Subject: joint reducer for our rental robot arms

Hello,

We rent small robot arms to workshops, a few weeks at a time. The arms get crashed, overloaded and hosed down, and the joints suffer first. We need a hollow-shaft cycloidal gear reducer with a ratio of 25, 1,200 a year.

It must hold 90 N m at the output from 4.2 N m at the input, and survive emergency stops of 250 N m. The usual motor is a 750 W servo. Behind that, at 50 N m out and 3,000 rpm in, the bearings should last 18,000 hours. The driven link pulls or pushes with 770 N at the output face, sideways or along the axis. Backlash may be 5 arcmin at most.

There is room for 115 mm across and 55 mm from motor face to driven link, and the joint can carry 1.6 kg. Our interfaces are fixed:
- Motor: shaft 19 x 35 mm with a 6 mm key, pilot 70 x 3 mm, four M5 screws on a 90 mm circle.
- Fixed link: 86 mm bore, which everything on the output side must pass through; ten M4 screws on a 95 mm circle.
- Driven link: ten M5 screws and one 4 mm dowel on a 47.5 mm circle, centred on 58 mm outside or 37.5 mm inside. Its plate covers the output face.

The arms work indoors among dust and coolant. With motor and link fitted we need IP65, and the case may reach 60 °C. Our fitters must be able to renew the grease and take up wear with hand tools, without a press.

You are a turning and grinding shop. I understand that your grinder makes only plain rounds, flats and bevels, so please design within that.

Regards,
Fleet engineering

The designer's answer:

The 86 mm bore in the fixed link governs this job more than the 115 mm envelope does. The output bearing, its seal and its screws must all pass through it. The 95 mm screw circle sets the flange, and I make that 104 mm across.

The load cases are 90 N m continuous, 250 N m in a stop, and 770 N at the output face. An ideal 25:1 gear needs 3.6 N m for 90 N m out. The 4.2 N m allowed therefore asks for 90/(25 × 4.2) = 86% efficiency, so the discs should roll on their neighbours; under load only the pins and sleeves slide, on greased hard steel or in their grooves.

**One disc or two**

One input turn must set a disc back by one lobe in 25, so the disc has 25 lobes and runs inside 26 pins. I put 3.5 mm pins on a 72 mm circle and give the eccentric a throw of 1.1 mm. The ratio 1.1 × 26/36 = 0.79 keeps the lobes free of undercut.

Each half of the torque, 45 N m, puts 1.8 N m/1.1 mm = 1,640 N across an eccentric. With the radial part from the pins and sleeves I estimate 2,190 N. A single disc would put twice that on the shaft bearings. At 50 N m, with the disc midway, each would carry about 1,220 N, and a 6806 would last (4,500/1,220)³ × 10⁶/(60 × 3,120) = 270 h. The 3,120 rpm counts the output turning the other way. A 6206 would carry it, but it is 62 mm across, wider than the output's bolt circle, and two of them add 18 mm to the height. That breaks the 55 mm limit.

Two discs on opposite eccentrics cancel all but a couple. Their roller rows stand 5.4 mm apart and the shaft bearings 24 mm apart, so each 6806 sees 2,190 × 5.4/24 = 490 N at 90 N m if the discs share the torque equally. I choose two discs, each 5.1 mm thick. With 26 pins and six output holes, both even numbers, one disc design serves twice, the second turned half a turn.

Each disc runs on a bought cage of twenty 5 x 5 mm rollers, directly on the 32.4 mm eccentric. The input shaft is case-hardened 16MnCr5, hard for the rollers and tough round the keyway.

**Taking off the slow turn**

Six 5 mm hardened pins on a 54.5 mm circle carry sleeves of 6.5 mm, which roll in disc holes of 8.704 mm. The worst sleeve takes 4 × 45/(6 × 0.02725) = 1,100 N. If the pins stood free in the output flange, the lower disc would act 8 mm out: 1,100 × 8/12.3 mm³ = 715 MPa at 90 N m and nearly 2,000 MPa in a stop. I therefore brace their far ends in a rear carrier, and estimate about 220 MPa at 90 N m.

Six 6 mm posts, in one piece with that carrier, pass through the discs and are screwed to the flange with M4 x 20 screws. The pins are pressed into the flange but slip into the carrier, which comes off by hand. Only 2.5 mm of steel remains inside each carrier pin hole, because the input seal needs the middle.

**An output bearing inside an 86 mm bore**

A pair of 61812 ball bearings, 60 x 78 x 10 mm, would leave a 3.5 mm wall in an 85 mm body, too little for screws. Inside, their 60 mm bore would leave 0.25 mm outside the carrier pin holes. A crossed roller bearing needs one row, so I grind its races directly into the bearing ring and the output flange. Fifty-two 4 mm rollers fill a 67 mm circle. The outer ring is one piece, and the rollers enter through a 6 mm hole closed by a pinned plug. Their size class sets 0.002 mm of preload. They stand at 45°, so an axial 770 N is 770/(26 × 0.707) = 42 N for each of the 26 that face it. Sideways, the worst roller takes about 4 × 770/(52 × 0.707) = 84 N, and some 30 N more from the 11 mm lever to the output face.

Twelve M2.5 screws hold the ring. At 1.1 N m each clamps with about 1.1/(0.2 × 0.0025) = 2,200 N, or 26 kN in all.

**Lobes without a profile grinder**

The discs are 100Cr6. They are turned, the lobes are milled, and the disc is press-quenched. Faces, bore and sleeve holes are round or flat and can be ground. The lobes cannot, so they are lapped to size. The pins' grooves are round too: drilled and reamed in the 42CrMo4 housing while it is full metal, then opened by boring. Both housing seats are bored in that clamping, which keeps everything on one axis.

Backlash comes from 0.004 mm of play at the hole, the sleeve, the rollers and each of two flanks: 0.020/27.3 mm = 2.5 arcmin, and about 3 with key and bearings. Pins, sleeves and rollers are picked from size classes to reach this.

**The motor side**

The adapter centres the motor, carries the rear bearing and input seal, and stops the ring pins. It holds about 63 cm³ of metal. In steel it would add some 330 g and take the unit to about 1.75 kg, so it is anodised 6061-T6. Aluminium grows away from a steel bearing, so the seat is 0.03 mm tight. At 60 °C about 0.02 mm of that is lost, so the ring also needs retaining compound on its seat, which isn't in the model yet.

The motor's pilot and shaft are sliding fits, so the motor centres itself on its shaft before its screws are tightened. The fixed link's screws pass through adapter and housing, with their heads sunk below the motor face.

A 58 x 70 mm lip seal closes the output. A 35 x 42 mm one runs on a hardened sleeve at the input. O-rings of 1 mm cord, squeezed by a quarter, close the two housing joints. Ball bearings, rollers, pins, seals and screws are all bought. There are no cables or hoses, and the motor shaft fills the bore, so the arm's cables run outside.

**Building and opening it**

The bearing ring goes round the flange and the rollers are fed in. Plug, output seal, front bearing and carrier pins follow, then the shaft with its upper roller row and washer. The housing is screwed on and the unit turned over. Sleeves, upper disc, spacer, lower rollers and lower disc go in from above, then the ring pins, second washer and seal sleeve. The gears are packed with grease before the rear carrier closes them, and the adapter goes on last.

In service the motor comes off first, as it covers some of the screw heads, and then the unit leaves the arm, since the fixed link's screws pass through the adapter too. A raised link would drop once the motor and its brake are off, so the first step on our service sheet is to rest the link on a bench or firm blocks. Five more screws release the adapter, whose bearing slips off the shaft. New grease goes in past the rear carrier. The ring pins stand outside its 65 mm rim, so they slide out and a larger class takes up wear at the lobes. With the carrier off, the sleeves can be changed as well.

**Against the request**

- Ratio 25: met. 1,200 a year: the processes suit it; capacity is still to be proved on the first batch, mainly at the lapping.
- 90 N m from 4.2 N m: strength not fully shown, as the discs' webs, 1.7 mm inside the sleeve holes and 1.5 mm outside them, must still be worked out for fatigue. The input torque will probably be missed by a little: I expect 80 to 85% efficiency, which asks for 4.24 to 4.5 N m. To be tested. I know no cheap cure, so I ask: can your drive give 4.5 N m when the joint needs 90?
- 250 N m stops: I estimate contact pressures of 2,200 MPa at the ring pins and 2,400 MPa at the eccentrics, against the 4,000 MPa that ISO 76 sets for rollers at rest. The webs must be worked out for this load too. To be tested.
- 18,000 h at 50 N m and 3,000 rpm: not yet shown. The 6806 bearings are the weakest: 2,190 × 5.4/24 × 50/90 = 274 N gives about 23,700 h with equal discs. A 51:49 split puts 302 N on the front one, or 17,700 h. The split must be worked out from the lobes' tolerances before release; if it can't be held, the shaft needs stronger bearings.
- 770 N: met. The worst roller's 114 N, doubled for preload, gives 0.418 × √(228 × 206,000/(2.7 × 2)) = 1,200 MPa, against the same 4,000 MPa.
- Backlash of 5 arcmin: about 3 expected. To be tested, as it hangs on the lapped lobes; the first discs must be gauged.
- Size: met, 104 mm across and 45.5 mm high. Mass: met, 1.42 kg against 1.6 kg.
- Interfaces: met, but the 58 mm pilot stands only 1.3 mm above the seal's rim, 0.8 mm of it plain land, so the 37.5 mm recess is the better one to centre on.
- IP65: to be tested, with motor and link fitted. The bare unit is open at the recess and bore, and has no gasket for the motor's or the link's face, so these need sealant.
- 60 °C: the rear bearing keeps about 0.01 mm of grip at the drawn sizes, but the loosest P7 seat and ring leave 0.017 − 0.011 − 0.02 = −0.014 mm, which is slack. The retaining compound must therefore be added to the model, which only presses the ring in; the loosest tolerances are to be tested.
- Hand tools: met for the grease and for wear at lobes and sleeves. Missed for the ball bearings, which are pressed in, and for the eccentric rollers and the upper disc, as the seal sleeve in front of them needs a puller and a press. Missed also for the crossed rollers, behind their bonded and pinned plug. Looser fits would creep or leak, so I ask: may we change these parts in our shop, against exchange units?

Some points stay open. At 90 N m and 3,000 rpm together the shaft bearings last only about 4,000 h, even with equal discs. The gear can be driven backward, so a joint under gravity needs a brake on its motor: does yours have one? Black oxide is thin protection for arms that are hosed down, and the output flange is bare steel, so both must be kept oiled: can your fitters do so after each hosing, or must I plate the outsides?

The release waits for your answers to my four questions.

design.py (build123d, millimetres) builds the pieces and their assembly, and ends with product, the parts list, where each made piece names the folder of its shop programs. Its other words: bodies: what moves as one, the first standing still; joins: how the copies of a body hold; joints: a tree, each at 0 in the pose drawn; couples: gears, screws, belts and cables; order: each copy with the way it comes from, and how far; show: about six seconds of the product at work; part_of: the larger machine; carries: the load of its use; yearly: how many are made in a year; spec: the ratings, loads, sizes and flows of such a product; tools: tool points with their payload.

FILE: design.py
"""Hollow-shaft cycloidal reducer, 104 mm, ratio 25, for a robot joint."""
from math import atan2, cos, hypot, radians, sin, sqrt

from build123d import *


OUTER_D, HEIGHT = 104, 45.5
EDGE, LEAD_IN, MOUTH, BLEND = 0.3, 0.5, 0.1, 0.2  # broken edges, mouths of seats, mouths of small holes, blends and rollers' corners
PILOT_PLAY = 0.01  # comes off each spigot
RELIEF_W, RELIEF_DEPTH = 0.8, 0.3  # grinding reliefs
O_RING_CORD, O_RING_W, O_RING_DEPTH, UPPER_O_RING, LOWER_O_RING = 1, 1.6, 0.75, 73, 80  # in face grooves, clear of the spigots
LIP_GRIP, SEAL_GRIP = 0.3, 0.1  # a side: free lips under their tracks, free outsides over their seats

# Ratings. Each bearing of the crank lasts 6,000 h at the rated torque and 2,000 rpm, and 20,000 h behind a 750 W servo (51 N m out at 3,000 rpm)
RATED_TORQUE, INPUT_TORQUE, RATED_LOAD = 90, 4.2, 770  # N m at the output and the input; N on the output, either way

# Cycloid stage
LOBES = 25  # and so the ratio
RING_PINS = LOBES + 1
PIN_CIRCLE, RING_PIN_D, RING_PIN_L = 72, 3.5, 11.8
THROW = 1.1  # of each eccentric
# About 3 arcmin of backlash in all; ring pins, sleeves and rollers are chosen from size classes to give these plays
FLANK_PLAY, HOLE_PLAY, SLEEVE_PLAY, ROLLER_PLAY = 0.004, 0.004, 0.004, 0.004
GROOVE_D = RING_PIN_D + 0.01  # takes the largest class of pin
GROOVE_CIRCLE = PIN_CIRCLE + RING_PIN_D - GROOVE_D  # a pin of the middle class lies on the groove's floor
DISC_D = PIN_CIRCLE - RING_PIN_D + 2 * THROW  # over the lobes
PIN_BORE, RUN_OUT_D, RUN_OUT_W = DISC_D + 2 * THROW + 0.3, PIN_CIRCLE + RING_PIN_D + 0.3, 0.9
DISC_T, SPACER_T = 5.1, 0.3
GEAR_GAP = 2 * DISC_T + SPACER_T + 0.1  # between the two carrier plates
SPACER_D, SPACER_BORE, SPACER_SLEEVE_HOLE, SPACER_POST_HOLE = 65, 35.4, 6.8, 8  # it parts the two rows of rollers as well as the discs
MARK_D, MARK_R, MARK_LOBE = 1.5, 31.5, 9  # timing hole under a lobe

# Eccentric bearings, C 16.8 kN against 2.2 kN at the rated torque; the rows stand close, to spare the shaft's ball bearings
ECCENTRIC_D, ECCENTRIC_L, NECK_W = 32.4, 5.9, 0.6
CRANK_L = 2 * ECCENTRIC_L + NECK_W
ROLLERS, ROLLER_D, ROLLER_L = 20, 5, 5
ROLLER_CIRCLE = ECCENTRIC_D + ROLLER_D + ROLLER_PLAY / 2
DISC_BORE = ECCENTRIC_D + 2 * ROLLER_D + ROLLER_PLAY
CAGE_D, CAGE_BORE, CAGE_BACK, POCKET_PLAY = 39.4, 33.2, 0.9, 0.05

# Carrier: six pins with sleeves take the torque; between them six posts pass clear through the discs and brace the rear plate
SLEEVES, CARRIER_CIRCLE, CARRIER_ANGLE = 6, 54.5, 6  # the angle, from the dowel hole, keeps their holes off the output's threads
CARRIER_PIN_D, CARRIER_PIN_L, CARRIER_PIN_SEAT = 5.01, 20, 6  # 5 m6
SLEEVE_D, SLEEVE_BORE, SLEEVE_L = 6.5, CARRIER_PIN_D + SLEEVE_PLAY, GEAR_GAP - 0.2
DISC_HOLE, DISC_POST_HOLE = SLEEVE_D + 2 * THROW + HOLE_PLAY, 8.7
FRONT_PIN_HOLE, REAR_PIN_HOLE = CARRIER_PIN_D - 0.01, CARRIER_PIN_D + 0.02  # pressed in front; the rear plate slides on and off by hand
FRONT_PIN_DEPTH, REAR_PIN_DEPTH = CARRIER_PIN_SEAT + 0.2, CARRIER_PIN_L - CARRIER_PIN_SEAT - GEAR_GAP  # both floors keep the pins from walking out
PIN_DRILL, PIN_VENT, DRILL_OVERRUN, REAMER_ROOM = 4.8, 3, 0.3, 0.5
POST_D, POST_BORE = 6, 4.3  # ISO 273 fine for M4: the pins place the rear plate, and the screws only clamp it
CARRIER_SCREW, CARRIER_SCREW_L, CARRIER_THREAD_DEPTH, CARRIER_DRILL_DEPTH = 4, 20, 6, 7.2
CARRIER_D, CARRIER_BORE, CARRIER_H = 65, 44.4, 4.5  # half a pin's diameter of steel on each side of its holes; the gears are greased and the ring pins changed past it

# Input: takes a 19 x 35 motor shaft with its DIN 6885 key, and runs in two 6806 bearings
SHAFT_D, SHAFT_L, SHAFT_MOUTH = 30, 31, 0.7
SHAFT_BORE = 19.02  # 19 G7, a sliding fit on h6 to k6
KEY_W, KEYWAY_R = 6.02, 12.3  # 6 H9
BEARING_D, BEARING_W, INNER_RING_D, OUTER_RING_BORE = 42, 7, 33.4, 38.8
FRONT_JOURNAL_D, FRONT_SEAT_D = SHAFT_D + 0.01, BEARING_D - 0.01  # fits k5 and M6
REAR_JOURNAL_D, REAR_SEAT_D = SHAFT_D - 0.01, BEARING_D - 0.03  # g5, as the load turns with the shaft; P7, to stay tight in warm aluminium
SHIELD_T, SHIELD_SUNK = 0.6, 0.3
BALL_D, BALL_CIRCLE = 4, 36
WASHER_D, WASHER_BORE, WASHER_T = 37.5, 30.3, SPACER_T
SEAL_SLEEVE_D, SLEEVE_SEAT_D, SEAL_LEAD = 35, SHAFT_D + 0.02, (0.4, 1.2)  # pressed on: the seal's track and the rear bearing's shoulder
INPUT_SEAL_W, SHAFT_FLOAT = 4, 0.2  # the float keeps the bearings from being nipped

# Motor adapter: 80 mm servo frame, pilot 70 x 3, four M5 on PCD 90; it carries the shaft's rear bearing
ADAPTER_H = 11.5
MOTOR_PILOT_H, MOTOR_CIRCLE, MOTOR_SCREW, MOTOR_ANGLE = 3, 90, 5, 45
MOTOR_PILOT_D = 70.03  # 70 G7: the motor centres itself on its shaft before its screws are tightened
MOTOR_PILOT_DEPTH = MOTOR_PILOT_H + 0.2  # the motor seats on its flange
ADAPTER_FLOOR, BOSS_D, BEARING_STOP, BEARING_STOP_D = 7, 46, 0.8, 39.5
COLLAR_D = CARRIER_BORE - 0.6  # above the bearing the boss holds only the input seal, and runs clear inside the rear carrier
SPIGOT_D, SPIGOT_BORE = 77, 68  # its face stops the ring pins
ADAPTER_SCREWS, ADAPTER_SCREW_L, ADAPTER_HEAD_SEAT = 5, 12, (7.4, 4.4)

# Housing
FLANGE_T, PILOT_D, PILOT_H, BODY_D, HOUSING_H = 8, 86, 4, 85, 18
MOUNT_HOLES, MOUNT_CIRCLE, MOUNT_CLEAR, MOUNT_SCREW, MOUNT_SINK_ANGLE = 10, 95, 4.5, 4, 118
PATTERN_ANGLE = 15  # of the first cap screw and the first tapped flange hole
CAP_SCREWS, CAP_CIRCLE, CAP_SCREW, CAP_SCREW_L, CAP_CLEAR = 12, 80, 2.5, 16, 2.7
CAP_WASHER_BORE, CAP_WASHER_T = 2.6, 0.65  # spring washers of square wire
CAP_THREAD_DEPTH, CAP_DRILL_DEPTH = 6, 7.5

# Crossed roller bearing: the bearing ring is its outer race, the output flange its inner race
RING_H, RIM_D, RIM_H, RIM_RELIEF = 11, 74, 3.7, 0.6
RING_SPIGOT_D, RING_SPIGOT_L = 71, 2.6
CROSSED, CROSSED_D, CROSSED_L, RACE_CIRCLE, RACE_GAP = 52, 4, 3.8, 67, 1
PRELOAD = 0.002  # on each roller, so the flange has no play; set by the rollers' size class after both races are gauged
RACE_H, PLUG_D, PLUG_ANGLE, PLUG_PIN_D, PLUG_PIN_L = 5, 6, -30, 2, 10
RACE_HALF = (CROSSED_D - PRELOAD) / sqrt(2)  # from a roller's middle to the apex of a race
RING_BORE, FLANGE_D = RACE_CIRCLE + RACE_GAP, RACE_CIRCLE - RACE_GAP
PLUG_L, PLUG_PLAY, PLUG_PIN_SUNK = (BODY_D - RING_BORE) / 2 - 0.1, 0.02, 0.2
SEAL_D, SEAL_W, SEAL_SUNK, SEAL_POCKETS = 70, 5, 0.2, 16

# Output flange
OUTPUT_D, RECESS_D, RECESS_DEPTH, OUTPUT_ANGLE = 58, 37.5, 10.5, 25
OUTPUT_HOLES, OUTPUT_CIRCLE, OUTPUT_SCREW, DOWEL_D = 10, 47.5, 5, 4
OUTPUT_THREAD_DEPTH, OUTPUT_DRILL_DEPTH, DOWEL_DEPTH, DOWEL_DRILL, DOWEL_DRILL_DEPTH, SEAL_TRACK_L = 7, 9, 5, 3.8, 5.8, 7

# Levels above the motor face
RING_Z = ADAPTER_H + HOUSING_H
RACE_Z = RING_Z + RACE_H
BEARING_Z = (HEIGHT - RECESS_DEPTH - BEARING_W, MOTOR_PILOT_DEPTH + BEARING_STOP)  # front, rear
GEAR_Z = BEARING_Z[0] - WASHER_T - CRANK_L / 2  # middle of the cycloid stage
OUTPUT_Z = GEAR_Z + GEAR_GAP / 2
CARRIER_Z = OUTPUT_Z - GEAR_GAP - CARRIER_H
SHAFT_Z = MOTOR_PILOT_H + 0.5
INPUT_SEAL_Z = BEARING_Z[1] + BEARING_W
SEAL_SLEEVE_Z, REAR_WASHER_Z = INPUT_SEAL_Z + SHAFT_FLOAT, GEAR_Z - CRANK_L / 2 - WASHER_T
PIN_Z = OUTPUT_Z - RING_PIN_L
SPIGOT_TOP = PIN_Z - 0.1

# Levels within the pieces
OUTPUT_H = HEIGHT - OUTPUT_Z
RACE_LAND_H, BEARING_SEAT = OUTPUT_H - SEAL_TRACK_L, OUTPUT_H - RECESS_DEPTH
SEAL_SEAT = RING_H + RIM_H - SEAL_SUNK - SEAL_W
SEAL_SLEEVE_L = REAR_WASHER_Z - SEAL_SLEEVE_Z
PIN_LEDGE = HOUSING_H - RING_SPIGOT_L + EDGE  # in the housing; above it 2 mm of plain land centre the bearing ring
GROOVES = (PIN_Z - ADAPTER_H, PIN_LEDGE - RUN_OUT_W)  # from, to in the housing
ECCENTRICS = (GEAR_Z - SHAFT_Z - CRANK_L / 2, GEAR_Z - SHAFT_Z + CRANK_L / 2)  # from, to along the shaft

TAP_DRILL = {2.5: 2.05, 3: 2.5, 4: 3.3, 5: 4.2}
PITCH = {2.5: 0.45, 3: 0.5, 4: 0.7, 5: 0.8}
DRILL_POINT = 0.18  # height of a 140 degree point, in diameters


def race(way, z):
    """Corners of a vee race at height z with a relief at its apex, from the top down; way is 1 for the outer race and -1 for the inner."""
    land, apex = RACE_CIRCLE / 2 + way * RACE_GAP / 2, RACE_CIRCLE / 2 + way * RACE_HALF
    mouth, half = RACE_HALF - RACE_GAP / 2, RELIEF_W / 2
    throat, floor = apex - way * half, apex + way * 0.1
    return [(land, z + mouth), (throat, z + half), (floor, z + half), (floor, z - half), (throat, z - half), (land, z - mouth)]


# Turned sections, as corners (radius, height) or (radius, height, chamfer): up the outside, then down the inside
ADAPTER_SECTION = [
    (OUTER_D / 2, 0, EDGE), (OUTER_D / 2, ADAPTER_H, EDGE),
    ((SPIGOT_D - PILOT_PLAY) / 2, ADAPTER_H), ((SPIGOT_D - PILOT_PLAY) / 2, SPIGOT_TOP, EDGE),
    (REAR_SEAT_D / 2, SPIGOT_TOP, LEAD_IN), (REAR_SEAT_D / 2, BEARING_Z[1]),
    (BEARING_STOP_D / 2, BEARING_Z[1]), (BEARING_STOP_D / 2, MOTOR_PILOT_DEPTH),
    (MOTOR_PILOT_D / 2, MOTOR_PILOT_DEPTH), (MOTOR_PILOT_D / 2, 0, LEAD_IN)]
HOUSING_SECTION = [
    (OUTER_D / 2, 0, EDGE), (OUTER_D / 2, FLANGE_T, EDGE),
    (PILOT_D / 2, FLANGE_T, BLEND), (PILOT_D / 2, FLANGE_T + PILOT_H, EDGE),
    (BODY_D / 2, FLANGE_T + PILOT_H), (BODY_D / 2, HOUSING_H, EDGE),
    (RING_SPIGOT_D / 2, HOUSING_H, EDGE), (RING_SPIGOT_D / 2, PIN_LEDGE),
    (RUN_OUT_D / 2, PIN_LEDGE), (RUN_OUT_D / 2, GROOVES[1]),
    (PIN_BORE / 2, GROOVES[1]), (PIN_BORE / 2, GROOVES[0]),
    (SPIGOT_D / 2, GROOVES[0]), (SPIGOT_D / 2, 0, LEAD_IN)]
RING_SECTION = [
    ((RING_SPIGOT_D - PILOT_PLAY) / 2, -RING_SPIGOT_L, EDGE), ((RING_SPIGOT_D - PILOT_PLAY) / 2, 0, BLEND),
    (BODY_D / 2, 0, EDGE), (BODY_D / 2, RING_H, EDGE),
    (RIM_D / 2 - RELIEF_DEPTH, RING_H), (RIM_D / 2 - RELIEF_DEPTH, RING_H + RIM_RELIEF),
    (RIM_D / 2, RING_H + RIM_RELIEF), (RIM_D / 2, RING_H + RIM_H, EDGE),
    (SEAL_D / 2, RING_H + RIM_H, LEAD_IN), (SEAL_D / 2, SEAL_SEAT), (RING_BORE / 2, SEAL_SEAT, EDGE),
    *race(1, RACE_H), (RING_BORE / 2, -RING_SPIGOT_L, EDGE)]
OUTPUT_SECTION = [
    (FLANGE_D / 2, 0, LEAD_IN), *race(-1, RACE_Z - OUTPUT_Z)[::-1], (FLANGE_D / 2, RACE_LAND_H, LEAD_IN),
    (OUTPUT_D / 2, RACE_LAND_H, LEAD_IN), (OUTPUT_D / 2, OUTPUT_H, LEAD_IN),
    (RECESS_D / 2, OUTPUT_H, LEAD_IN), (RECESS_D / 2, BEARING_SEAT, EDGE),
    (BEARING_D / 2 + RELIEF_DEPTH, BEARING_SEAT), (BEARING_D / 2 + RELIEF_DEPTH, BEARING_SEAT - RELIEF_W),
    (FRONT_SEAT_D / 2, BEARING_SEAT - RELIEF_W), (FRONT_SEAT_D / 2, 0, 2 * LEAD_IN)]
SHAFT_SECTION = [
    (REAR_JOURNAL_D / 2, 0, LEAD_IN), (REAR_JOURNAL_D / 2, SEAL_SLEEVE_Z - SHAFT_Z),
    (SLEEVE_SEAT_D / 2, SEAL_SLEEVE_Z - SHAFT_Z), (SLEEVE_SEAT_D / 2, ECCENTRICS[0] - RELIEF_W),
    (SHAFT_D / 2 - RELIEF_DEPTH, ECCENTRICS[0] - RELIEF_W), (SHAFT_D / 2 - RELIEF_DEPTH, ECCENTRICS[1] + RELIEF_W),
    (FRONT_JOURNAL_D / 2, ECCENTRICS[1] + RELIEF_W), (FRONT_JOURNAL_D / 2, SHAFT_L, EDGE),
    (SHAFT_BORE / 2, SHAFT_L, SHAFT_MOUTH), (SHAFT_BORE / 2, 0, SHAFT_MOUTH)]
ECCENTRIC_SECTION = [  # from the middle of the neck outward
    (ECCENTRIC_D / 2, NECK_W / 2, MOUTH), (ECCENTRIC_D / 2, CRANK_L / 2, EDGE),
    (SHAFT_BORE / 2 + 2 * THROW, CRANK_L / 2), (SHAFT_BORE / 2 + 2 * THROW, NECK_W / 2)]
SEAL_SLEEVE_SECTION = [
    (SEAL_SLEEVE_D / 2 - SEAL_LEAD[0], 0), (SEAL_SLEEVE_D / 2, SEAL_LEAD[1]), (SEAL_SLEEVE_D / 2, SEAL_SLEEVE_L, MOUTH),
    (SHAFT_D / 2, SEAL_SLEEVE_L, EDGE), (SHAFT_D / 2, 0, MOUTH)]


def tube(outside, bore, length, edge=0, mouth=0):
    """Corners of a plain ring's section."""
    return [(outside / 2, 0, edge), (outside / 2, length, edge), (bore / 2, length, mouth), (bore / 2, 0, mouth)]


DISC_SECTION = tube(DISC_D + 0.4, DISC_BORE, DISC_T, 0, BLEND)  # the blank, before its lobes
SLEEVE_SECTION = tube(SLEEVE_D, SLEEVE_BORE, SLEEVE_L, BLEND, MOUTH)
CARRIER_SECTION = [  # the bore's upper chamfer clears the corners of the lower rollers
    (CARRIER_D / 2, 0, EDGE), (CARRIER_D / 2, CARRIER_H), (CARRIER_BORE / 2, CARRIER_H, EDGE), (CARRIER_BORE / 2, 0, EDGE)]


def o_ring_groove(bore, z):
    """Corners of the groove for an O-ring of that bore, in a face at height z."""
    inside = bore / 2 - (O_RING_W - O_RING_CORD) / 4
    return [(inside + O_RING_W, z - O_RING_DEPTH), (inside + O_RING_W, z), (inside, z), (inside, z - O_RING_DEPTH)]


def chamfered(corners):
    """The points of a closed section, with its corners' chamfers cut."""
    points = []
    for k, (r, z, *size) in enumerate(corners):
        if not any(size):
            points.append((r, z))
            continue
        for r1, z1, *_ in (corners[k - 1], corners[(k + 1) % len(corners)]):
            part = size[0] / hypot(r1 - r, z1 - z)
            points.append((r + (r1 - r) * part, z + (z1 - z) * part))
    return points


def half_section(corners):
    with BuildSketch(Plane.XZ) as sketch:
        Polygon(*chamfered(corners), align=None)
    return sketch.sketch


def drilled(d, depth, mouth=0, core=0, core_depth=0):
    """Section of a hole below z = 0, with a chamfered mouth; a blind one goes on at its core size to the drill's point."""
    start = [(0, 0), (d / 2 + mouth, 0), (d / 2, -mouth)] if mouth else [(0, 0), (d / 2, 0)]
    if not core:
        return start + [(d / 2, -depth), (0, -depth)]
    return start + [(d / 2, -depth), (core / 2, -depth), (core / 2, -core_depth), (0, -core_depth - DRILL_POINT * core)]


def turned(corners):
    with BuildPart() as part:
        revolve(half_section(corners), Axis.Z)
    return part.part


def circle_of(diameter, count, angle=0):
    """Evenly spaced points on a circle."""
    return [(diameter / 2 * cos(a), diameter / 2 * sin(a)) for a in (radians(angle + k * 360 / count) for k in range(count))]


def places(points, z):
    return [Pos(x, y, z) for x, y in points]


def underside(points, z=0):
    """Places on a face that looks down."""
    return [place * Rot(180, 0, 0) for place in places(points, z)]


# Hole patterns, each in its own piece's coordinates
ADAPTER_SCREW_AT = circle_of(MOUNT_CIRCLE, ADAPTER_SCREWS)
ADAPTER_MOUNT_AT = circle_of(MOUNT_CIRCLE, MOUNT_HOLES, 180 / MOUNT_HOLES)
MOTOR_SCREW_AT = circle_of(MOTOR_CIRCLE, 4, MOTOR_ANGLE)
RING_PIN_AT, GROOVE_AT = circle_of(PIN_CIRCLE, RING_PINS), circle_of(GROOVE_CIRCLE, RING_PINS)
MOUNT_THREAD_AT = circle_of(MOUNT_CIRCLE, MOUNT_HOLES, PATTERN_ANGLE)
MOUNT_HOLE_AT = circle_of(MOUNT_CIRCLE, MOUNT_HOLES, PATTERN_ANGLE + 180 / MOUNT_HOLES)
CAP_SCREW_AT = circle_of(CAP_CIRCLE, CAP_SCREWS, PATTERN_ANGLE)
OUTPUT_HOLE_AT = circle_of(OUTPUT_CIRCLE, OUTPUT_HOLES, 180 / OUTPUT_HOLES)
DOWEL_AT = (OUTPUT_CIRCLE / 2, 0)
SLEEVE_AT = circle_of(CARRIER_CIRCLE, SLEEVES, CARRIER_ANGLE)
POST_AT = circle_of(CARRIER_CIRCLE, SLEEVES, CARRIER_ANGLE + 180 / SLEEVES)
DISC_HOLE_AT = circle_of(CARRIER_CIRCLE, SLEEVES, OUTPUT_ANGLE + CARRIER_ANGLE)
DISC_POST_HOLE_AT = circle_of(CARRIER_CIRCLE, SLEEVES, OUTPUT_ANGLE + CARRIER_ANGLE + 180 / SLEEVES)
MARK_AT = circle_of(2 * MARK_R, LOBES, 180 / LOBES)[MARK_LOBE]
ROLLER_AT = circle_of(ROLLER_CIRCLE, ROLLERS)


def flank(angle, stock=0.0):
    """The point of a disc's outline, a shortened epicycloid less the pin's radius, at that many degrees from the root on +x."""
    t, r = radians(angle), PIN_CIRCLE / 2
    x, y = r * cos(t) - THROW * cos(RING_PINS * t), r * sin(t) - THROW * sin(RING_PINS * t)
    normal = atan2(r * sin(t) - THROW * RING_PINS * sin(RING_PINS * t), r * cos(t) - THROW * RING_PINS * cos(RING_PINS * t))
    inward = RING_PIN_D / 2 + FLANK_PLAY - stock
    return x - inward * cos(normal), y - inward * sin(normal)


LOBE_PARTS = [(1 - cos(radians(k * 180 / 36))) / 2 for k in range(37)]  # of a pitch, from root to root, closest at the roots


def make_motor_adapter():
    with BuildPart() as adapter:
        revolve(half_section(ADAPTER_SECTION), Axis.Z)
        for floor, boss in ((INPUT_SEAL_Z, COLLAR_D), (ADAPTER_FLOOR, BOSS_D)):  # room for the rear carrier, its screws' heads and grease
            with BuildSketch(Plane.XY.offset(floor)):
                Circle(SPIGOT_BORE / 2)
                Circle(boss / 2, mode=Mode.SUBTRACT)
            extrude(amount=SPIGOT_TOP, mode=Mode.SUBTRACT)
        revolve(half_section(o_ring_groove(LOWER_O_RING, ADAPTER_H)), Axis.Z, mode=Mode.SUBTRACT)
        with Locations(*underside(ADAPTER_SCREW_AT + ADAPTER_MOUNT_AT)):
            CounterBoreHole(MOUNT_CLEAR / 2, ADAPTER_HEAD_SEAT[0] / 2, ADAPTER_HEAD_SEAT[1])
        with Locations(*MOTOR_SCREW_AT):
            Hole(MOTOR_SCREW / 2)
    return adapter.part


def make_housing():
    cap_thread = turned(drilled(CAP_SCREW, CAP_THREAD_DEPTH, core=TAP_DRILL[CAP_SCREW], core_depth=CAP_DRILL_DEPTH))
    with BuildPart() as housing:
        revolve(half_section(HOUSING_SECTION), Axis.Z)
        revolve(half_section(o_ring_groove(UPPER_O_RING, HOUSING_H)), Axis.Z, mode=Mode.SUBTRACT)
        with BuildSketch():  # grooves for the ring pins
            with Locations(*GROOVE_AT):
                Circle(GROOVE_D / 2)
        extrude(amount=GROOVES[1] + RUN_OUT_W / 2, mode=Mode.SUBTRACT)
        for points, d in ((MOUNT_HOLE_AT, MOUNT_CLEAR), (MOUNT_THREAD_AT, MOUNT_SCREW)):
            with Locations(*places(points, FLANGE_T)):
                CounterSinkHole(d / 2, d / 2 + BLEND, FLANGE_T + 1, MOUNT_SINK_ANGLE)
        with Locations(*places(CAP_SCREW_AT, HOUSING_H)):
            add(cap_thread, mode=Mode.SUBTRACT)
    return housing.part


def make_bearing_ring():
    with BuildPart() as ring:
        revolve(half_section(RING_SECTION), Axis.Z)
        with Locations(*CAP_SCREW_AT):
            Hole(CAP_CLEAR / 2)
        with BuildSketch(Plane.YZ):  # loading hole for the rollers
            with Locations((0, RACE_H)):
                Circle(PLUG_D / 2)
        extrude(amount=BODY_D / 2, mode=Mode.SUBTRACT)
        with Locations((CAP_CIRCLE / 2, 0)):
            Hole(PLUG_PIN_D / 2)
    return ring.part


def make_loading_plug():
    """Lies along x from the ring's bore outward; its inner end completes the outer race, and is ground with it while pinned in the ring."""
    groove = [(r - RING_BORE / 2, z) for r, z in race(1, 0)]
    mouth = groove[0][0] - 1, groove[0][1] + 1
    with BuildPart() as plug:
        with BuildSketch(Plane.YZ):
            Circle((PLUG_D - PLUG_PLAY) / 2)
        extrude(amount=PLUG_L)
        chamfer(plug.faces().sort_by(Axis.X)[-1].edges(), MOUTH)
        chamfer(plug.faces().sort_by(Axis.X)[0].edges(), EDGE)
        revolve(half_section([mouth, *groove[1:-1], (mouth[0], -mouth[1])]),
                Axis((-RING_BORE / 2, 0, 0), (0, 0, 1)), mode=Mode.SUBTRACT)
        with Locations(((CAP_CIRCLE - RING_BORE) / 2, 0)):
            Hole(PLUG_PIN_D / 2)
    return plug.part


def make_output_flange():
    thread = turned(drilled(OUTPUT_SCREW, OUTPUT_THREAD_DEPTH, BLEND, TAP_DRILL[OUTPUT_SCREW], OUTPUT_DRILL_DEPTH))
    dowel_hole = turned(drilled(DOWEL_D, DOWEL_DEPTH, MOUTH, DOWEL_DRILL, DOWEL_DRILL_DEPTH))
    pin_hole = turned(drilled(FRONT_PIN_HOLE, FRONT_PIN_DEPTH, EDGE, PIN_DRILL, FRONT_PIN_DEPTH + DRILL_OVERRUN))
    post_thread = turned(drilled(CARRIER_SCREW, CARRIER_THREAD_DEPTH, MOUTH, TAP_DRILL[CARRIER_SCREW], CARRIER_DRILL_DEPTH))
    with BuildPart() as flange:
        revolve(half_section(OUTPUT_SECTION), Axis.Z)
        with Locations(*places(OUTPUT_HOLE_AT, OUTPUT_H)):
            add(thread, mode=Mode.SUBTRACT)
        with Locations((*DOWEL_AT, OUTPUT_H)):
            add(dowel_hole, mode=Mode.SUBTRACT)
        with Locations(*underside(SLEEVE_AT)):
            add(pin_hole, mode=Mode.SUBTRACT)
        with Locations(*underside(POST_AT)):
            add(post_thread, mode=Mode.SUBTRACT)
    return flange.part


def make_rear_carrier():
    pin_hole = turned(drilled(REAR_PIN_HOLE, REAR_PIN_DEPTH, EDGE, PIN_DRILL, REAR_PIN_DEPTH + REAMER_ROOM))
    with BuildPart() as carrier:
        revolve(half_section(CARRIER_SECTION), Axis.Z)
        with BuildSketch(Plane.XY.offset(CARRIER_H)):
            with Locations(*POST_AT):
                Circle(POST_D / 2)
        extrude(amount=GEAR_GAP)
        with Locations(*POST_AT):
            Hole(POST_BORE / 2)
        with Locations(*places(SLEEVE_AT, CARRIER_H)):
            add(pin_hole, mode=Mode.SUBTRACT)
            Hole(PIN_VENT / 2)
    return carrier.part


def make_input_shaft():
    eccentric, middle = turned(ECCENTRIC_SECTION), GEAR_Z - SHAFT_Z
    with BuildPart() as shaft:
        revolve(half_section(SHAFT_SECTION), Axis.Z)
        with Locations(Pos(0, THROW, middle), *underside([(0, -THROW)], middle)):
            add(eccentric)
        with BuildSketch():  # keyway
            Rectangle(KEYWAY_R, KEY_W, align=(Align.MIN, Align.CENTER))
        extrude(amount=SHAFT_L, mode=Mode.SUBTRACT)
    return shaft.part


def make_cycloid_disc():
    # After hardening, sleeve holes, bore and faces are ground; the lobes are lapped to size, for want of a profile grinder
    with BuildPart() as disc:
        revolve(half_section(DISC_SECTION), Axis.Z)
        with BuildSketch(Plane.XY.offset(-1)):
            with BuildLine():
                for lobe in range(LOBES):
                    Spline(*[flank((lobe + part) * 360 / LOBES) for part in LOBE_PARTS])
            make_face()
            with Locations(*DISC_HOLE_AT):
                Circle(DISC_HOLE / 2, mode=Mode.SUBTRACT)
            with Locations(*DISC_POST_HOLE_AT):
                Circle(DISC_POST_HOLE / 2, mode=Mode.SUBTRACT)
            with Locations(MARK_AT):
                Circle(MARK_D / 2, mode=Mode.SUBTRACT)
        extrude(amount=DISC_T + 2, dir=(0, 0, 1), mode=Mode.INTERSECT)
    return disc.part


def make_sleeve():
    return turned(SLEEVE_SECTION)


def make_seal_sleeve():
    return turned(SEAL_SLEEVE_SECTION)


def make_disc_spacer():
    with BuildPart() as spacer:
        revolve(half_section(tube(SPACER_D, SPACER_BORE, SPACER_T)), Axis.Z)
        with Locations(*SLEEVE_AT):
            Hole(SPACER_SLEEVE_HOLE / 2)
        with Locations(*POST_AT):
            Hole(SPACER_POST_HOLE / 2)
    return spacer.part


def make_thrust_washer():
    return turned(tube(WASHER_D, WASHER_BORE, WASHER_T))


# Bought parts, to their sizes as sold; the roller and cage assemblies, the crossed rollers and the output seal are ordered to size
def make_roller(d, length, edge=BLEND):
    """A roller or pin, standing on z = 0."""
    return turned([(0, 0), (d / 2, 0, edge), (d / 2, length, edge), (0, length)])


def make_roller_cage():
    """A comb with its back ring up; its fingers wrap the rollers, which stand on z = 0, and their tips snap over the rollers' corners."""
    pocket = make_roller(ROLLER_D + 2 * POCKET_PLAY, ROLLER_L + 2 * POCKET_PLAY, BLEND + POCKET_PLAY)
    with BuildPart() as cage:
        revolve(half_section(tube(CAGE_D, CAGE_BORE, ROLLER_L + POCKET_PLAY + CAGE_BACK)), Axis.Z)
        with Locations(*places(ROLLER_AT, -POCKET_PLAY)):
            add(pocket, mode=Mode.SUBTRACT)
    return cage.part


def make_cap_washer():
    """A split spring washer, pressed flat."""
    with BuildPart() as washer:
        revolve(half_section(tube(CAP_WASHER_BORE + 2 * CAP_WASHER_T, CAP_WASHER_BORE, CAP_WASHER_T)), Axis.Z, 350)
    return washer.part


def make_screw(d, length, knurls=0):
    """ISO 4762 socket cap screw."""
    head, key = {2.5: (4.5, 2), 4: (7, 3)}[d]
    with BuildPart() as screw:
        revolve(half_section([(0, -length), (d / 2, -length, 0.12 * d), (d / 2, 0), (head / 2, 0), (head / 2, d, 0.1 * d), (0, d)]), Axis.Z)
        with BuildSketch(Plane.XY.offset(d)):
            RegularPolygon(key / 2, 6, major_radius=False)
        extrude(amount=-0.55 * d, mode=Mode.SUBTRACT)
        if knurls:
            with BuildSketch():
                with PolarLocations(head / 2, knurls):
                    Rectangle(0.15, 0.15, rotation=45)
            extrude(amount=0.7 * d, mode=Mode.SUBTRACT)
    return screw.part


def make_inner_ring():
    with BuildPart() as ring:
        revolve(half_section(tube(INNER_RING_D, SHAFT_D, BEARING_W, 0, EDGE)), Axis.Z)
        with Locations((0, 0, BEARING_W / 2)):
            Torus(BALL_CIRCLE / 2, BALL_D / 2 + 0.02, mode=Mode.SUBTRACT)
    return ring.part


def make_outer_ring():
    with BuildPart() as ring:
        revolve(half_section(tube(BEARING_D, OUTER_RING_BORE, BEARING_W, EDGE)), Axis.Z)
        with Locations((0, 0, BEARING_W / 2)):
            Torus(BALL_CIRCLE / 2, BALL_D / 2)
    return ring.part


def make_bearing_seal():
    return turned(tube(OUTER_RING_BORE, INNER_RING_D, SHIELD_T))


def make_output_seal():
    r, rim, top = OUTPUT_D / 2, SEAL_D / 2 + SEAL_GRIP, SEAL_W
    groove = (r + 2.6, r + 4)
    with BuildPart() as seal:
        revolve(half_section([
            (rim, 0, EDGE), (rim, top, LEAD_IN), (groove[1], top), (groove[1], top - 0.1), (groove[0], top - 0.1), (groove[0], top),
            (r + 1.7, top), (r + 1.2, top - 0.8), (r - LIP_GRIP / 2, top - 0.5), (r - LIP_GRIP / 2, top - 0.9), (r + 0.8, top - 1.8),  # dust lip
            (r - LIP_GRIP, 1.5), (r - LIP_GRIP, 1.2), (r + 0.8, 0.4), (r + 2, 0.4), (r + 2, top - 1.4), (rim - 1, top - 1.4), (rim - 1, 0)]), Axis.Z)
        with BuildSketch(Plane.XY.offset(top)):
            with PolarLocations(sum(groove) / 2, SEAL_POCKETS, 10):
                Rectangle(1.1, 2.5)
        extrude(amount=-0.5, mode=Mode.SUBTRACT)
    return seal.part


def make_input_seal():
    r, rim, top = SEAL_SLEEVE_D / 2, BEARING_D / 2 + SEAL_GRIP, INPUT_SEAL_W
    return turned([(rim, 0, EDGE), (rim, top), (rim - 0.9, top), (rim - 0.9, 1), (r + 1.6, 1), (r + 1.1, top - 0.4),
                   (r + 0.5, top - 0.4), (r - LIP_GRIP, top - 1), (r - LIP_GRIP, top - 1.3), (r + 1, 0)])


def make_o_ring(bore):
    with BuildPart() as ring:
        Torus((bore + O_RING_CORD) / 2, O_RING_CORD / 2)
    return ring.part


OUTPUT = Rot(0, 0, OUTPUT_ANGLE)
RING = Rot(0, 0, PLUG_ANGLE)
ADAPTER = Rot(0, 0, PATTERN_ANGLE)
ROW = (SPACER_T + DISC_T - ROLLER_L) / 2  # from the middle of the stage to the rollers, which stand midway in their discs
UPPER_CAGE = Pos(THROW, 0, GEAR_Z + ROW)
LOWER_CAGE = Pos(-THROW, 0, GEAR_Z - ROW) * Rot(0, 180, 0)

if __name__ == "__main__":
    disc, cage, sleeve, washer = make_cycloid_disc(), make_roller_cage(), make_sleeve(), make_thrust_washer()
    inner_ring, outer_ring, bearing_seal = make_inner_ring(), make_outer_ring(), make_bearing_seal()
    ring_pin, carrier_pin = make_roller(RING_PIN_D, RING_PIN_L), make_roller(CARRIER_PIN_D, CARRIER_PIN_L, LEAD_IN)
    roller, crossed_roller = make_roller(ROLLER_D, ROLLER_L), make_roller(CROSSED_D, CROSSED_L)
    cap_screw, cap_washer = make_screw(CAP_SCREW, CAP_SCREW_L, knurls=30), make_cap_washer()
    carrier_screw, adapter_screw = make_screw(CARRIER_SCREW, CARRIER_SCREW_L), make_screw(MOUNT_SCREW, ADAPTER_SCREW_L)
    crossed_places = [RING * Rot(0, 0, k * 360 / CROSSED) * Pos(RACE_CIRCLE / 2, 0, RACE_Z) * Rot(0, 45 * (-1) ** k, 0) for k in range(CROSSED)]
    assembly = Compound(children=[
        Pos(0, 0, ADAPTER_H) * make_housing(),  # Housing-1
        ADAPTER * make_motor_adapter(),  # Motor adapter-1
        RING * Pos(0, 0, RING_Z) * make_bearing_ring(),  # Bearing ring-1
        RING * Pos(RING_BORE / 2, 0, RACE_Z) * make_loading_plug(),  # Loading plug-1
        RING * Pos(CAP_CIRCLE / 2, 0, RING_Z + RING_H - PLUG_PIN_L - PLUG_PIN_SUNK) * make_roller(PLUG_PIN_D, PLUG_PIN_L),  # Plug pin-1
        OUTPUT * Pos(0, 0, OUTPUT_Z) * make_output_flange(),  # Output flange-1
        OUTPUT * Pos(0, 0, CARRIER_Z) * make_rear_carrier(),  # Rear carrier-1
        Pos(0, 0, SHAFT_Z) * Rot(0, 0, -90) * make_input_shaft(),  # Input shaft-1
        Pos(0, 0, SEAL_SLEEVE_Z) * make_seal_sleeve(),  # Seal sleeve-1
        Pos(THROW, 0, GEAR_Z + SPACER_T / 2) * disc,  # Cycloid disc-1
        Pos(-THROW, 0, GEAR_Z - SPACER_T / 2 - DISC_T) * Rot(0, 0, 180) * disc,  # Cycloid disc-2
        OUTPUT * Pos(0, 0, GEAR_Z - SPACER_T / 2) * make_disc_spacer(),  # Disc spacer-1
        UPPER_CAGE * cage,  # Roller cage-1
        LOWER_CAGE * cage,  # Roller cage-2
        *[row * place * roller for row in (UPPER_CAGE, LOWER_CAGE) for place in places(ROLLER_AT, 0)],  # Eccentric roller
        *[place * Pos(0, 0, -CROSSED_L / 2) * crossed_roller for place in crossed_places],  # Crossed roller
        *[place * ring_pin for place in places(RING_PIN_AT, PIN_Z)],  # Ring pin
        *[OUTPUT * place * carrier_pin for place in places(SLEEVE_AT, OUTPUT_Z + CARRIER_PIN_SEAT - CARRIER_PIN_L)],  # Carrier pin
        *[OUTPUT * place * sleeve for place in places(SLEEVE_AT, GEAR_Z - SLEEVE_L / 2)],  # Sleeve
        *[Pos(0, 0, z) * washer for z in (BEARING_Z[0] - WASHER_T, REAR_WASHER_Z)],  # Thrust washer
        *[Pos(0, 0, z) * inner_ring for z in BEARING_Z],  # Bearing inner ring
        *[Pos(0, 0, z) * outer_ring for z in BEARING_Z],  # Bearing outer ring
        *[Pos(0, 0, z + up) * bearing_seal for z in BEARING_Z for up in (SHIELD_SUNK, BEARING_W - SHIELD_SUNK - SHIELD_T)],  # Bearing seal
        Pos(0, 0, RING_Z + SEAL_SEAT) * make_output_seal(),  # Output seal-1
        Pos(0, 0, INPUT_SEAL_Z) * make_input_seal(),  # Input seal-1
        Pos(0, 0, RING_Z - O_RING_DEPTH / 2) * make_o_ring(UPPER_O_RING),  # Upper O-ring-1
        Pos(0, 0, ADAPTER_H - O_RING_DEPTH / 2) * make_o_ring(LOWER_O_RING),  # Lower O-ring-1
        *[place * cap_washer for place in places(CAP_SCREW_AT, RING_Z + RING_H)],  # Cap washer
        *[place * cap_screw for place in places(CAP_SCREW_AT, RING_Z + RING_H + CAP_WASHER_T)],  # Cap screw
        *[OUTPUT * place * carrier_screw for place in underside(POST_AT, CARRIER_Z)],  # Carrier screw
        *[ADAPTER * place * adapter_screw for place in underside(ADAPTER_SCREW_AT, ADAPTER_HEAD_SEAT[1])],  # Adapter screw
    ])


def copies(name, count, first=1):
    return [f"{name}-{k}" for k in range(first, first + count)]


def bearing(k):
    return [f"Bearing outer ring-{k}", f"Bearing inner ring-{k}", *copies("Bearing seal", 2, 2 * k - 1)]


def row(k):
    return [f"Roller cage-{k}", *copies("Eccentric roller", ROLLERS, 1 + (k - 1) * ROLLERS)]


def put(names, way, travel=50):
    return {"put": names, "from": way, "travel": travel}


UP, DOWN = [0, 0, 1], [0, 0, -1]
PLUG_WAY = [*circle_of(2, 1, PLUG_ANGLE)[0], 0]
# Each crossed roller enters at the loading hole and is pushed round the race, the farthest first
LOADING = [{**put([f"Crossed roller-{k % CROSSED + 1}"], PLUG_WAY, 20), **({"turn": {"at": [0, 0, RACE_Z], "axis": UP, "angle": -k * 360 / CROSSED}} if k else {})}
           for k in sorted(range(1 - CROSSED // 2, CROSSED // 2 + 1), key=abs, reverse=True)]
SHAFT_BEARING = "deep groove ball bearing 6806-2RS C3 30x42x7"  # with contact seals; the link on the output flange covers the front one
ROLLER_BEARING = "cylindrical roller and cage assembly 32.4x42.4x6, 20 hardened rollers 5x5 held in a snap cage, in size classes"

product = {
    "name": "Hollow-shaft cycloidal reducer, 104 mm, ratio 25",
    "yearly": 1200,
    "part_of": "robot joint",
    "pieces": {
        "Housing": {"folder": "housing", "material": "alloy steel 42CrMo4", "finish": "blackened steel"},
        "Motor adapter": {"folder": "motor_adapter", "material": "aluminium 6061-T6", "finish": "black anodised"},
        "Bearing ring": {"folder": "bearing_ring", "material": "bearing steel 100Cr6", "finish": "blackened steel"},
        "Loading plug": {"folder": "loading_plug", "material": "bearing steel 100Cr6", "finish": "blackened steel"},
        "Output flange": {"folder": "output_flange", "material": "bearing steel 100Cr6", "finish": "steel"},
        "Rear carrier": {"folder": "rear_carrier", "material": "alloy steel 42CrMo4", "finish": "steel"},
        "Input shaft": {"folder": "input_shaft", "material": "case-hardening steel 16MnCr5", "finish": "steel"},
        "Cycloid disc": {"folder": "cycloid_disc", "material": "bearing steel 100Cr6", "finish": "steel"},
        "Sleeve": {"folder": "sleeve", "material": "bearing steel 100Cr6", "finish": "steel"},
        "Seal sleeve": {"folder": "seal_sleeve", "material": "bearing steel 100Cr6", "finish": "steel"},
        "Disc spacer": {"folder": "disc_spacer", "material": "spring steel", "finish": "steel"},
        "Thrust washer": {"folder": "thrust_washer", "material": "spring steel", "finish": "steel"},
        "Ring pin": {"bought": "hardened needle roller 3.5x11.8, in size classes of 0.002 from 3.49 to 3.51", "material": "bearing steel 100Cr6", "finish": "steel"},
        "Eccentric roller": {"bought": ROLLER_BEARING, "material": "bearing steel 100Cr6", "finish": "steel"},
        "Roller cage": {"bought": ROLLER_BEARING, "material": "PA6-GF30", "finish": "#c9a66b plastic"},
        "Crossed roller": {"bought": "hardened cylindrical roller 4x3.8, in size classes of 0.002 from 3.99 to 4.01", "material": "bearing steel 100Cr6", "finish": "steel"},
        "Carrier pin": {"bought": "hardened dowel pin ISO 8734 5x20 m6", "material": "bearing steel 100Cr6", "finish": "steel"},
        "Plug pin": {"bought": "grooved pin ISO 8740 2x10", "material": "steel", "finish": "blackened steel"},
        "Bearing inner ring": {"bought": SHAFT_BEARING, "material": "bearing steel 100Cr6", "finish": "steel", "grams": 7},
        "Bearing outer ring": {"bought": SHAFT_BEARING, "material": "bearing steel 100Cr6", "finish": "steel", "grams": 17},
        "Bearing seal": {"bought": SHAFT_BEARING, "material": "rubber NBR", "finish": "black rubber", "grams": 0.5},
        "Output seal": {"bought": "radial shaft seal 58x70x5 NBR", "material": "rubber NBR", "finish": "black rubber", "grams": 10},
        "Input seal": {"bought": "radial shaft seal 35x42x4 FKM", "material": "rubber FKM", "finish": "black rubber", "grams": 3},
        "Upper O-ring": {"bought": "ORING 73x1", "material": "rubber NBR"},
        "Lower O-ring": {"bought": "ORING 80x1", "material": "rubber NBR"},
        "Cap washer": {"bought": "spring lock washer GB/T 93 2.5, 2.6x3.9x0.65", "material": "spring steel", "finish": "blackened steel"},
        # Tightened to 1.1, 3.5 and 2.3 N m, which the posts' ends and the aluminium bear
        "Cap screw": {"bought": "ISO4762 M2.5x16 class 12.9 with locking patch", "finish": "blackened steel"},
        "Carrier screw": {"bought": "ISO4762 M4x20 class 12.9 with locking patch", "finish": "blackened steel"},
        "Adapter screw": {"bought": "ISO4762 M4x12 class 12.9 with locking patch", "finish": "blackened steel"},
    },
    "bodies": {
        "housing": ["Housing-1"],
        "carrier": ["Output flange-1", "Rear carrier-1", "Disc spacer-1", *copies("Carrier pin", SLEEVES), *copies("Carrier screw", SLEEVES),
                    *copies("Sleeve", SLEEVES), "Bearing outer ring-1", *copies("Bearing seal", 2)],
        "shaft": ["Input shaft-1", "Seal sleeve-1", *copies("Bearing inner ring", 2), *copies("Thrust washer", 2)],
        "upper disc": ["Cycloid disc-1", *row(1)],
        "lower disc": ["Cycloid disc-2", *row(2)],
    },
    "joins": [
        ["Loading plug-1", "Bearing ring-1", "glue"],  # anaerobic sealant closes the loading hole; the pin holds the plug, and the rollers centre it
        ["Plug pin-1", "Bearing ring-1", "press"],
        ["Output seal-1", "Bearing ring-1", "press"], ["Input seal-1", "Motor adapter-1", "press"],
        ["Bearing outer ring-1", "Output flange-1", "press"], ["Bearing outer ring-2", "Motor adapter-1", "press"],
        ["Bearing inner ring-1", "Input shaft-1", "press"], ["Seal sleeve-1", "Input shaft-1", "press"],
        *[[pin, "Output flange-1", "press"] for pin in copies("Carrier pin", SLEEVES)],
    ],
    "joints": [
        {"name": "output", "type": "hinge", "on": "housing", "moves": "carrier", "at": [0, 0, RACE_Z], "axis": UP},
        {"name": "input", "type": "hinge", "on": "housing", "moves": "shaft", "at": [0, 0, GEAR_Z], "axis": UP},
        {"name": "upper eccentric", "type": "hinge", "on": "shaft", "moves": "upper disc", "at": [THROW, 0, GEAR_Z + DISC_T / 2], "axis": UP},
        {"name": "lower eccentric", "type": "hinge", "on": "shaft", "moves": "lower disc", "at": [-THROW, 0, GEAR_Z - DISC_T / 2], "axis": UP},
    ],
    # The ring pins set each disc back one lobe for each input turn; the sleeves take off that slow turn
    "couples": [
        {"follows": "upper eccentric", "drive": "input", "ratio": -RING_PINS / LOBES, "between": ["Cycloid disc-1", "Ring pin-1"]},
        {"follows": "lower eccentric", "drive": "input", "ratio": -RING_PINS / LOBES, "between": ["Cycloid disc-2", "Ring pin-14"]},
        {"follows": "output", "drive": "input", "ratio": -1 / LOBES, "between": ["Sleeve-1", "Cycloid disc-1"]},
    ],
    "order": [
        {"put": ["Output flange-1"]},
        put(["Bearing ring-1"], UP),
        *LOADING,  # greased
        put(["Loading plug-1"], PLUG_WAY, 20),
        put(["Plug pin-1"], UP),
        put(["Output seal-1"], UP),
        put(bearing(1), DOWN),
        put(copies("Carrier pin", SLEEVES), DOWN),
        # The crank stands upright, and the front bearing is pressed down onto it by its inner ring, through the recess
        {"group": "crank", "steps": [{"put": ["Input shaft-1"]}, put(row(1), UP), put(["Thrust washer-1"], UP)]},
        put(["@crank"], DOWN),
        {"group": "case", "steps": [{"put": ["Housing-1"]}, put(["Upper O-ring-1"], UP)]},
        put(["@case"], DOWN),
        *[{"group": screw, "steps": [{"put": [screw]}, put([washer], DOWN)]} for screw, washer in zip(copies("Cap screw", CAP_SCREWS), copies("Cap washer", CAP_SCREWS))],
        put(["@" + screw for screw in copies("Cap screw", CAP_SCREWS)], UP),
        # The unit is turned over; each piece goes in from above, in plain view
        put(copies("Sleeve", SLEEVES), DOWN),
        put(["Cycloid disc-1"], DOWN),
        put(["Disc spacer-1"], DOWN),
        put(row(2), DOWN),
        put(["Cycloid disc-2"], DOWN),
        put(copies("Ring pin", RING_PINS), DOWN),  # each is held between its groove and the discs as it goes in
        put(["Thrust washer-2"], DOWN),
        put(["Seal sleeve-1"], DOWN),
        put(["Rear carrier-1"], DOWN),  # after the open gears are packed with grease, which is no piece here
        put(copies("Carrier screw", SLEEVES), DOWN),
        {"group": "cover", "steps": [{"put": ["Motor adapter-1"]}, put(bearing(2), UP), put(["Input seal-1"], UP), put(["Lower O-ring-1"], UP)]},
        put(["@cover"], DOWN),
        put(copies("Adapter screw", ADAPTER_SCREWS), DOWN),
    ],
    # Sold without a motor: it has no drive, brake, encoder, board or cable of its own
    "show": [{"move": {"input": 720}, "seconds": 2, "steady": True}, {"move": {"input": 200 * LOBES}, "seconds": 2.5}, {"move": {"input": 0}, "seconds": 2.5}],
    "tools": [{"on": "Output flange-1", "at": [0, 0, HEIGHT], "payload_kg": round(RATED_LOAD / 9.81)}],
    "carries": [{"on": ["Output flange-1"], "newtons": RATED_LOAD}],
    "spec": {
        "size": [OUTER_D, OUTER_D, HEIGHT], "grams": 1416, "ip": 65,
        "mates": [["Motor adapter-1", f"PCD {MOTOR_CIRCLE}"], ["Housing-1", f"PCD {MOUNT_CIRCLE}"], ["Output flange-1", f"PCD {OUTPUT_CIRCLE}"]],
        "loads": [{"joint": "output", "newton_metres": RATED_TORQUE}, {"on": "Output flange-1", "newtons": RATED_LOAD, "way": [1, 0, 0], "at": [0, 0, HEIGHT]}],
        "work": [{"drive": "input", "by": "motor", "out": "output", "travel": 360 / LOBES, "newtons": 1000 * RATED_TORQUE, "rated": 1000 * INPUT_TORQUE}],
    },
}
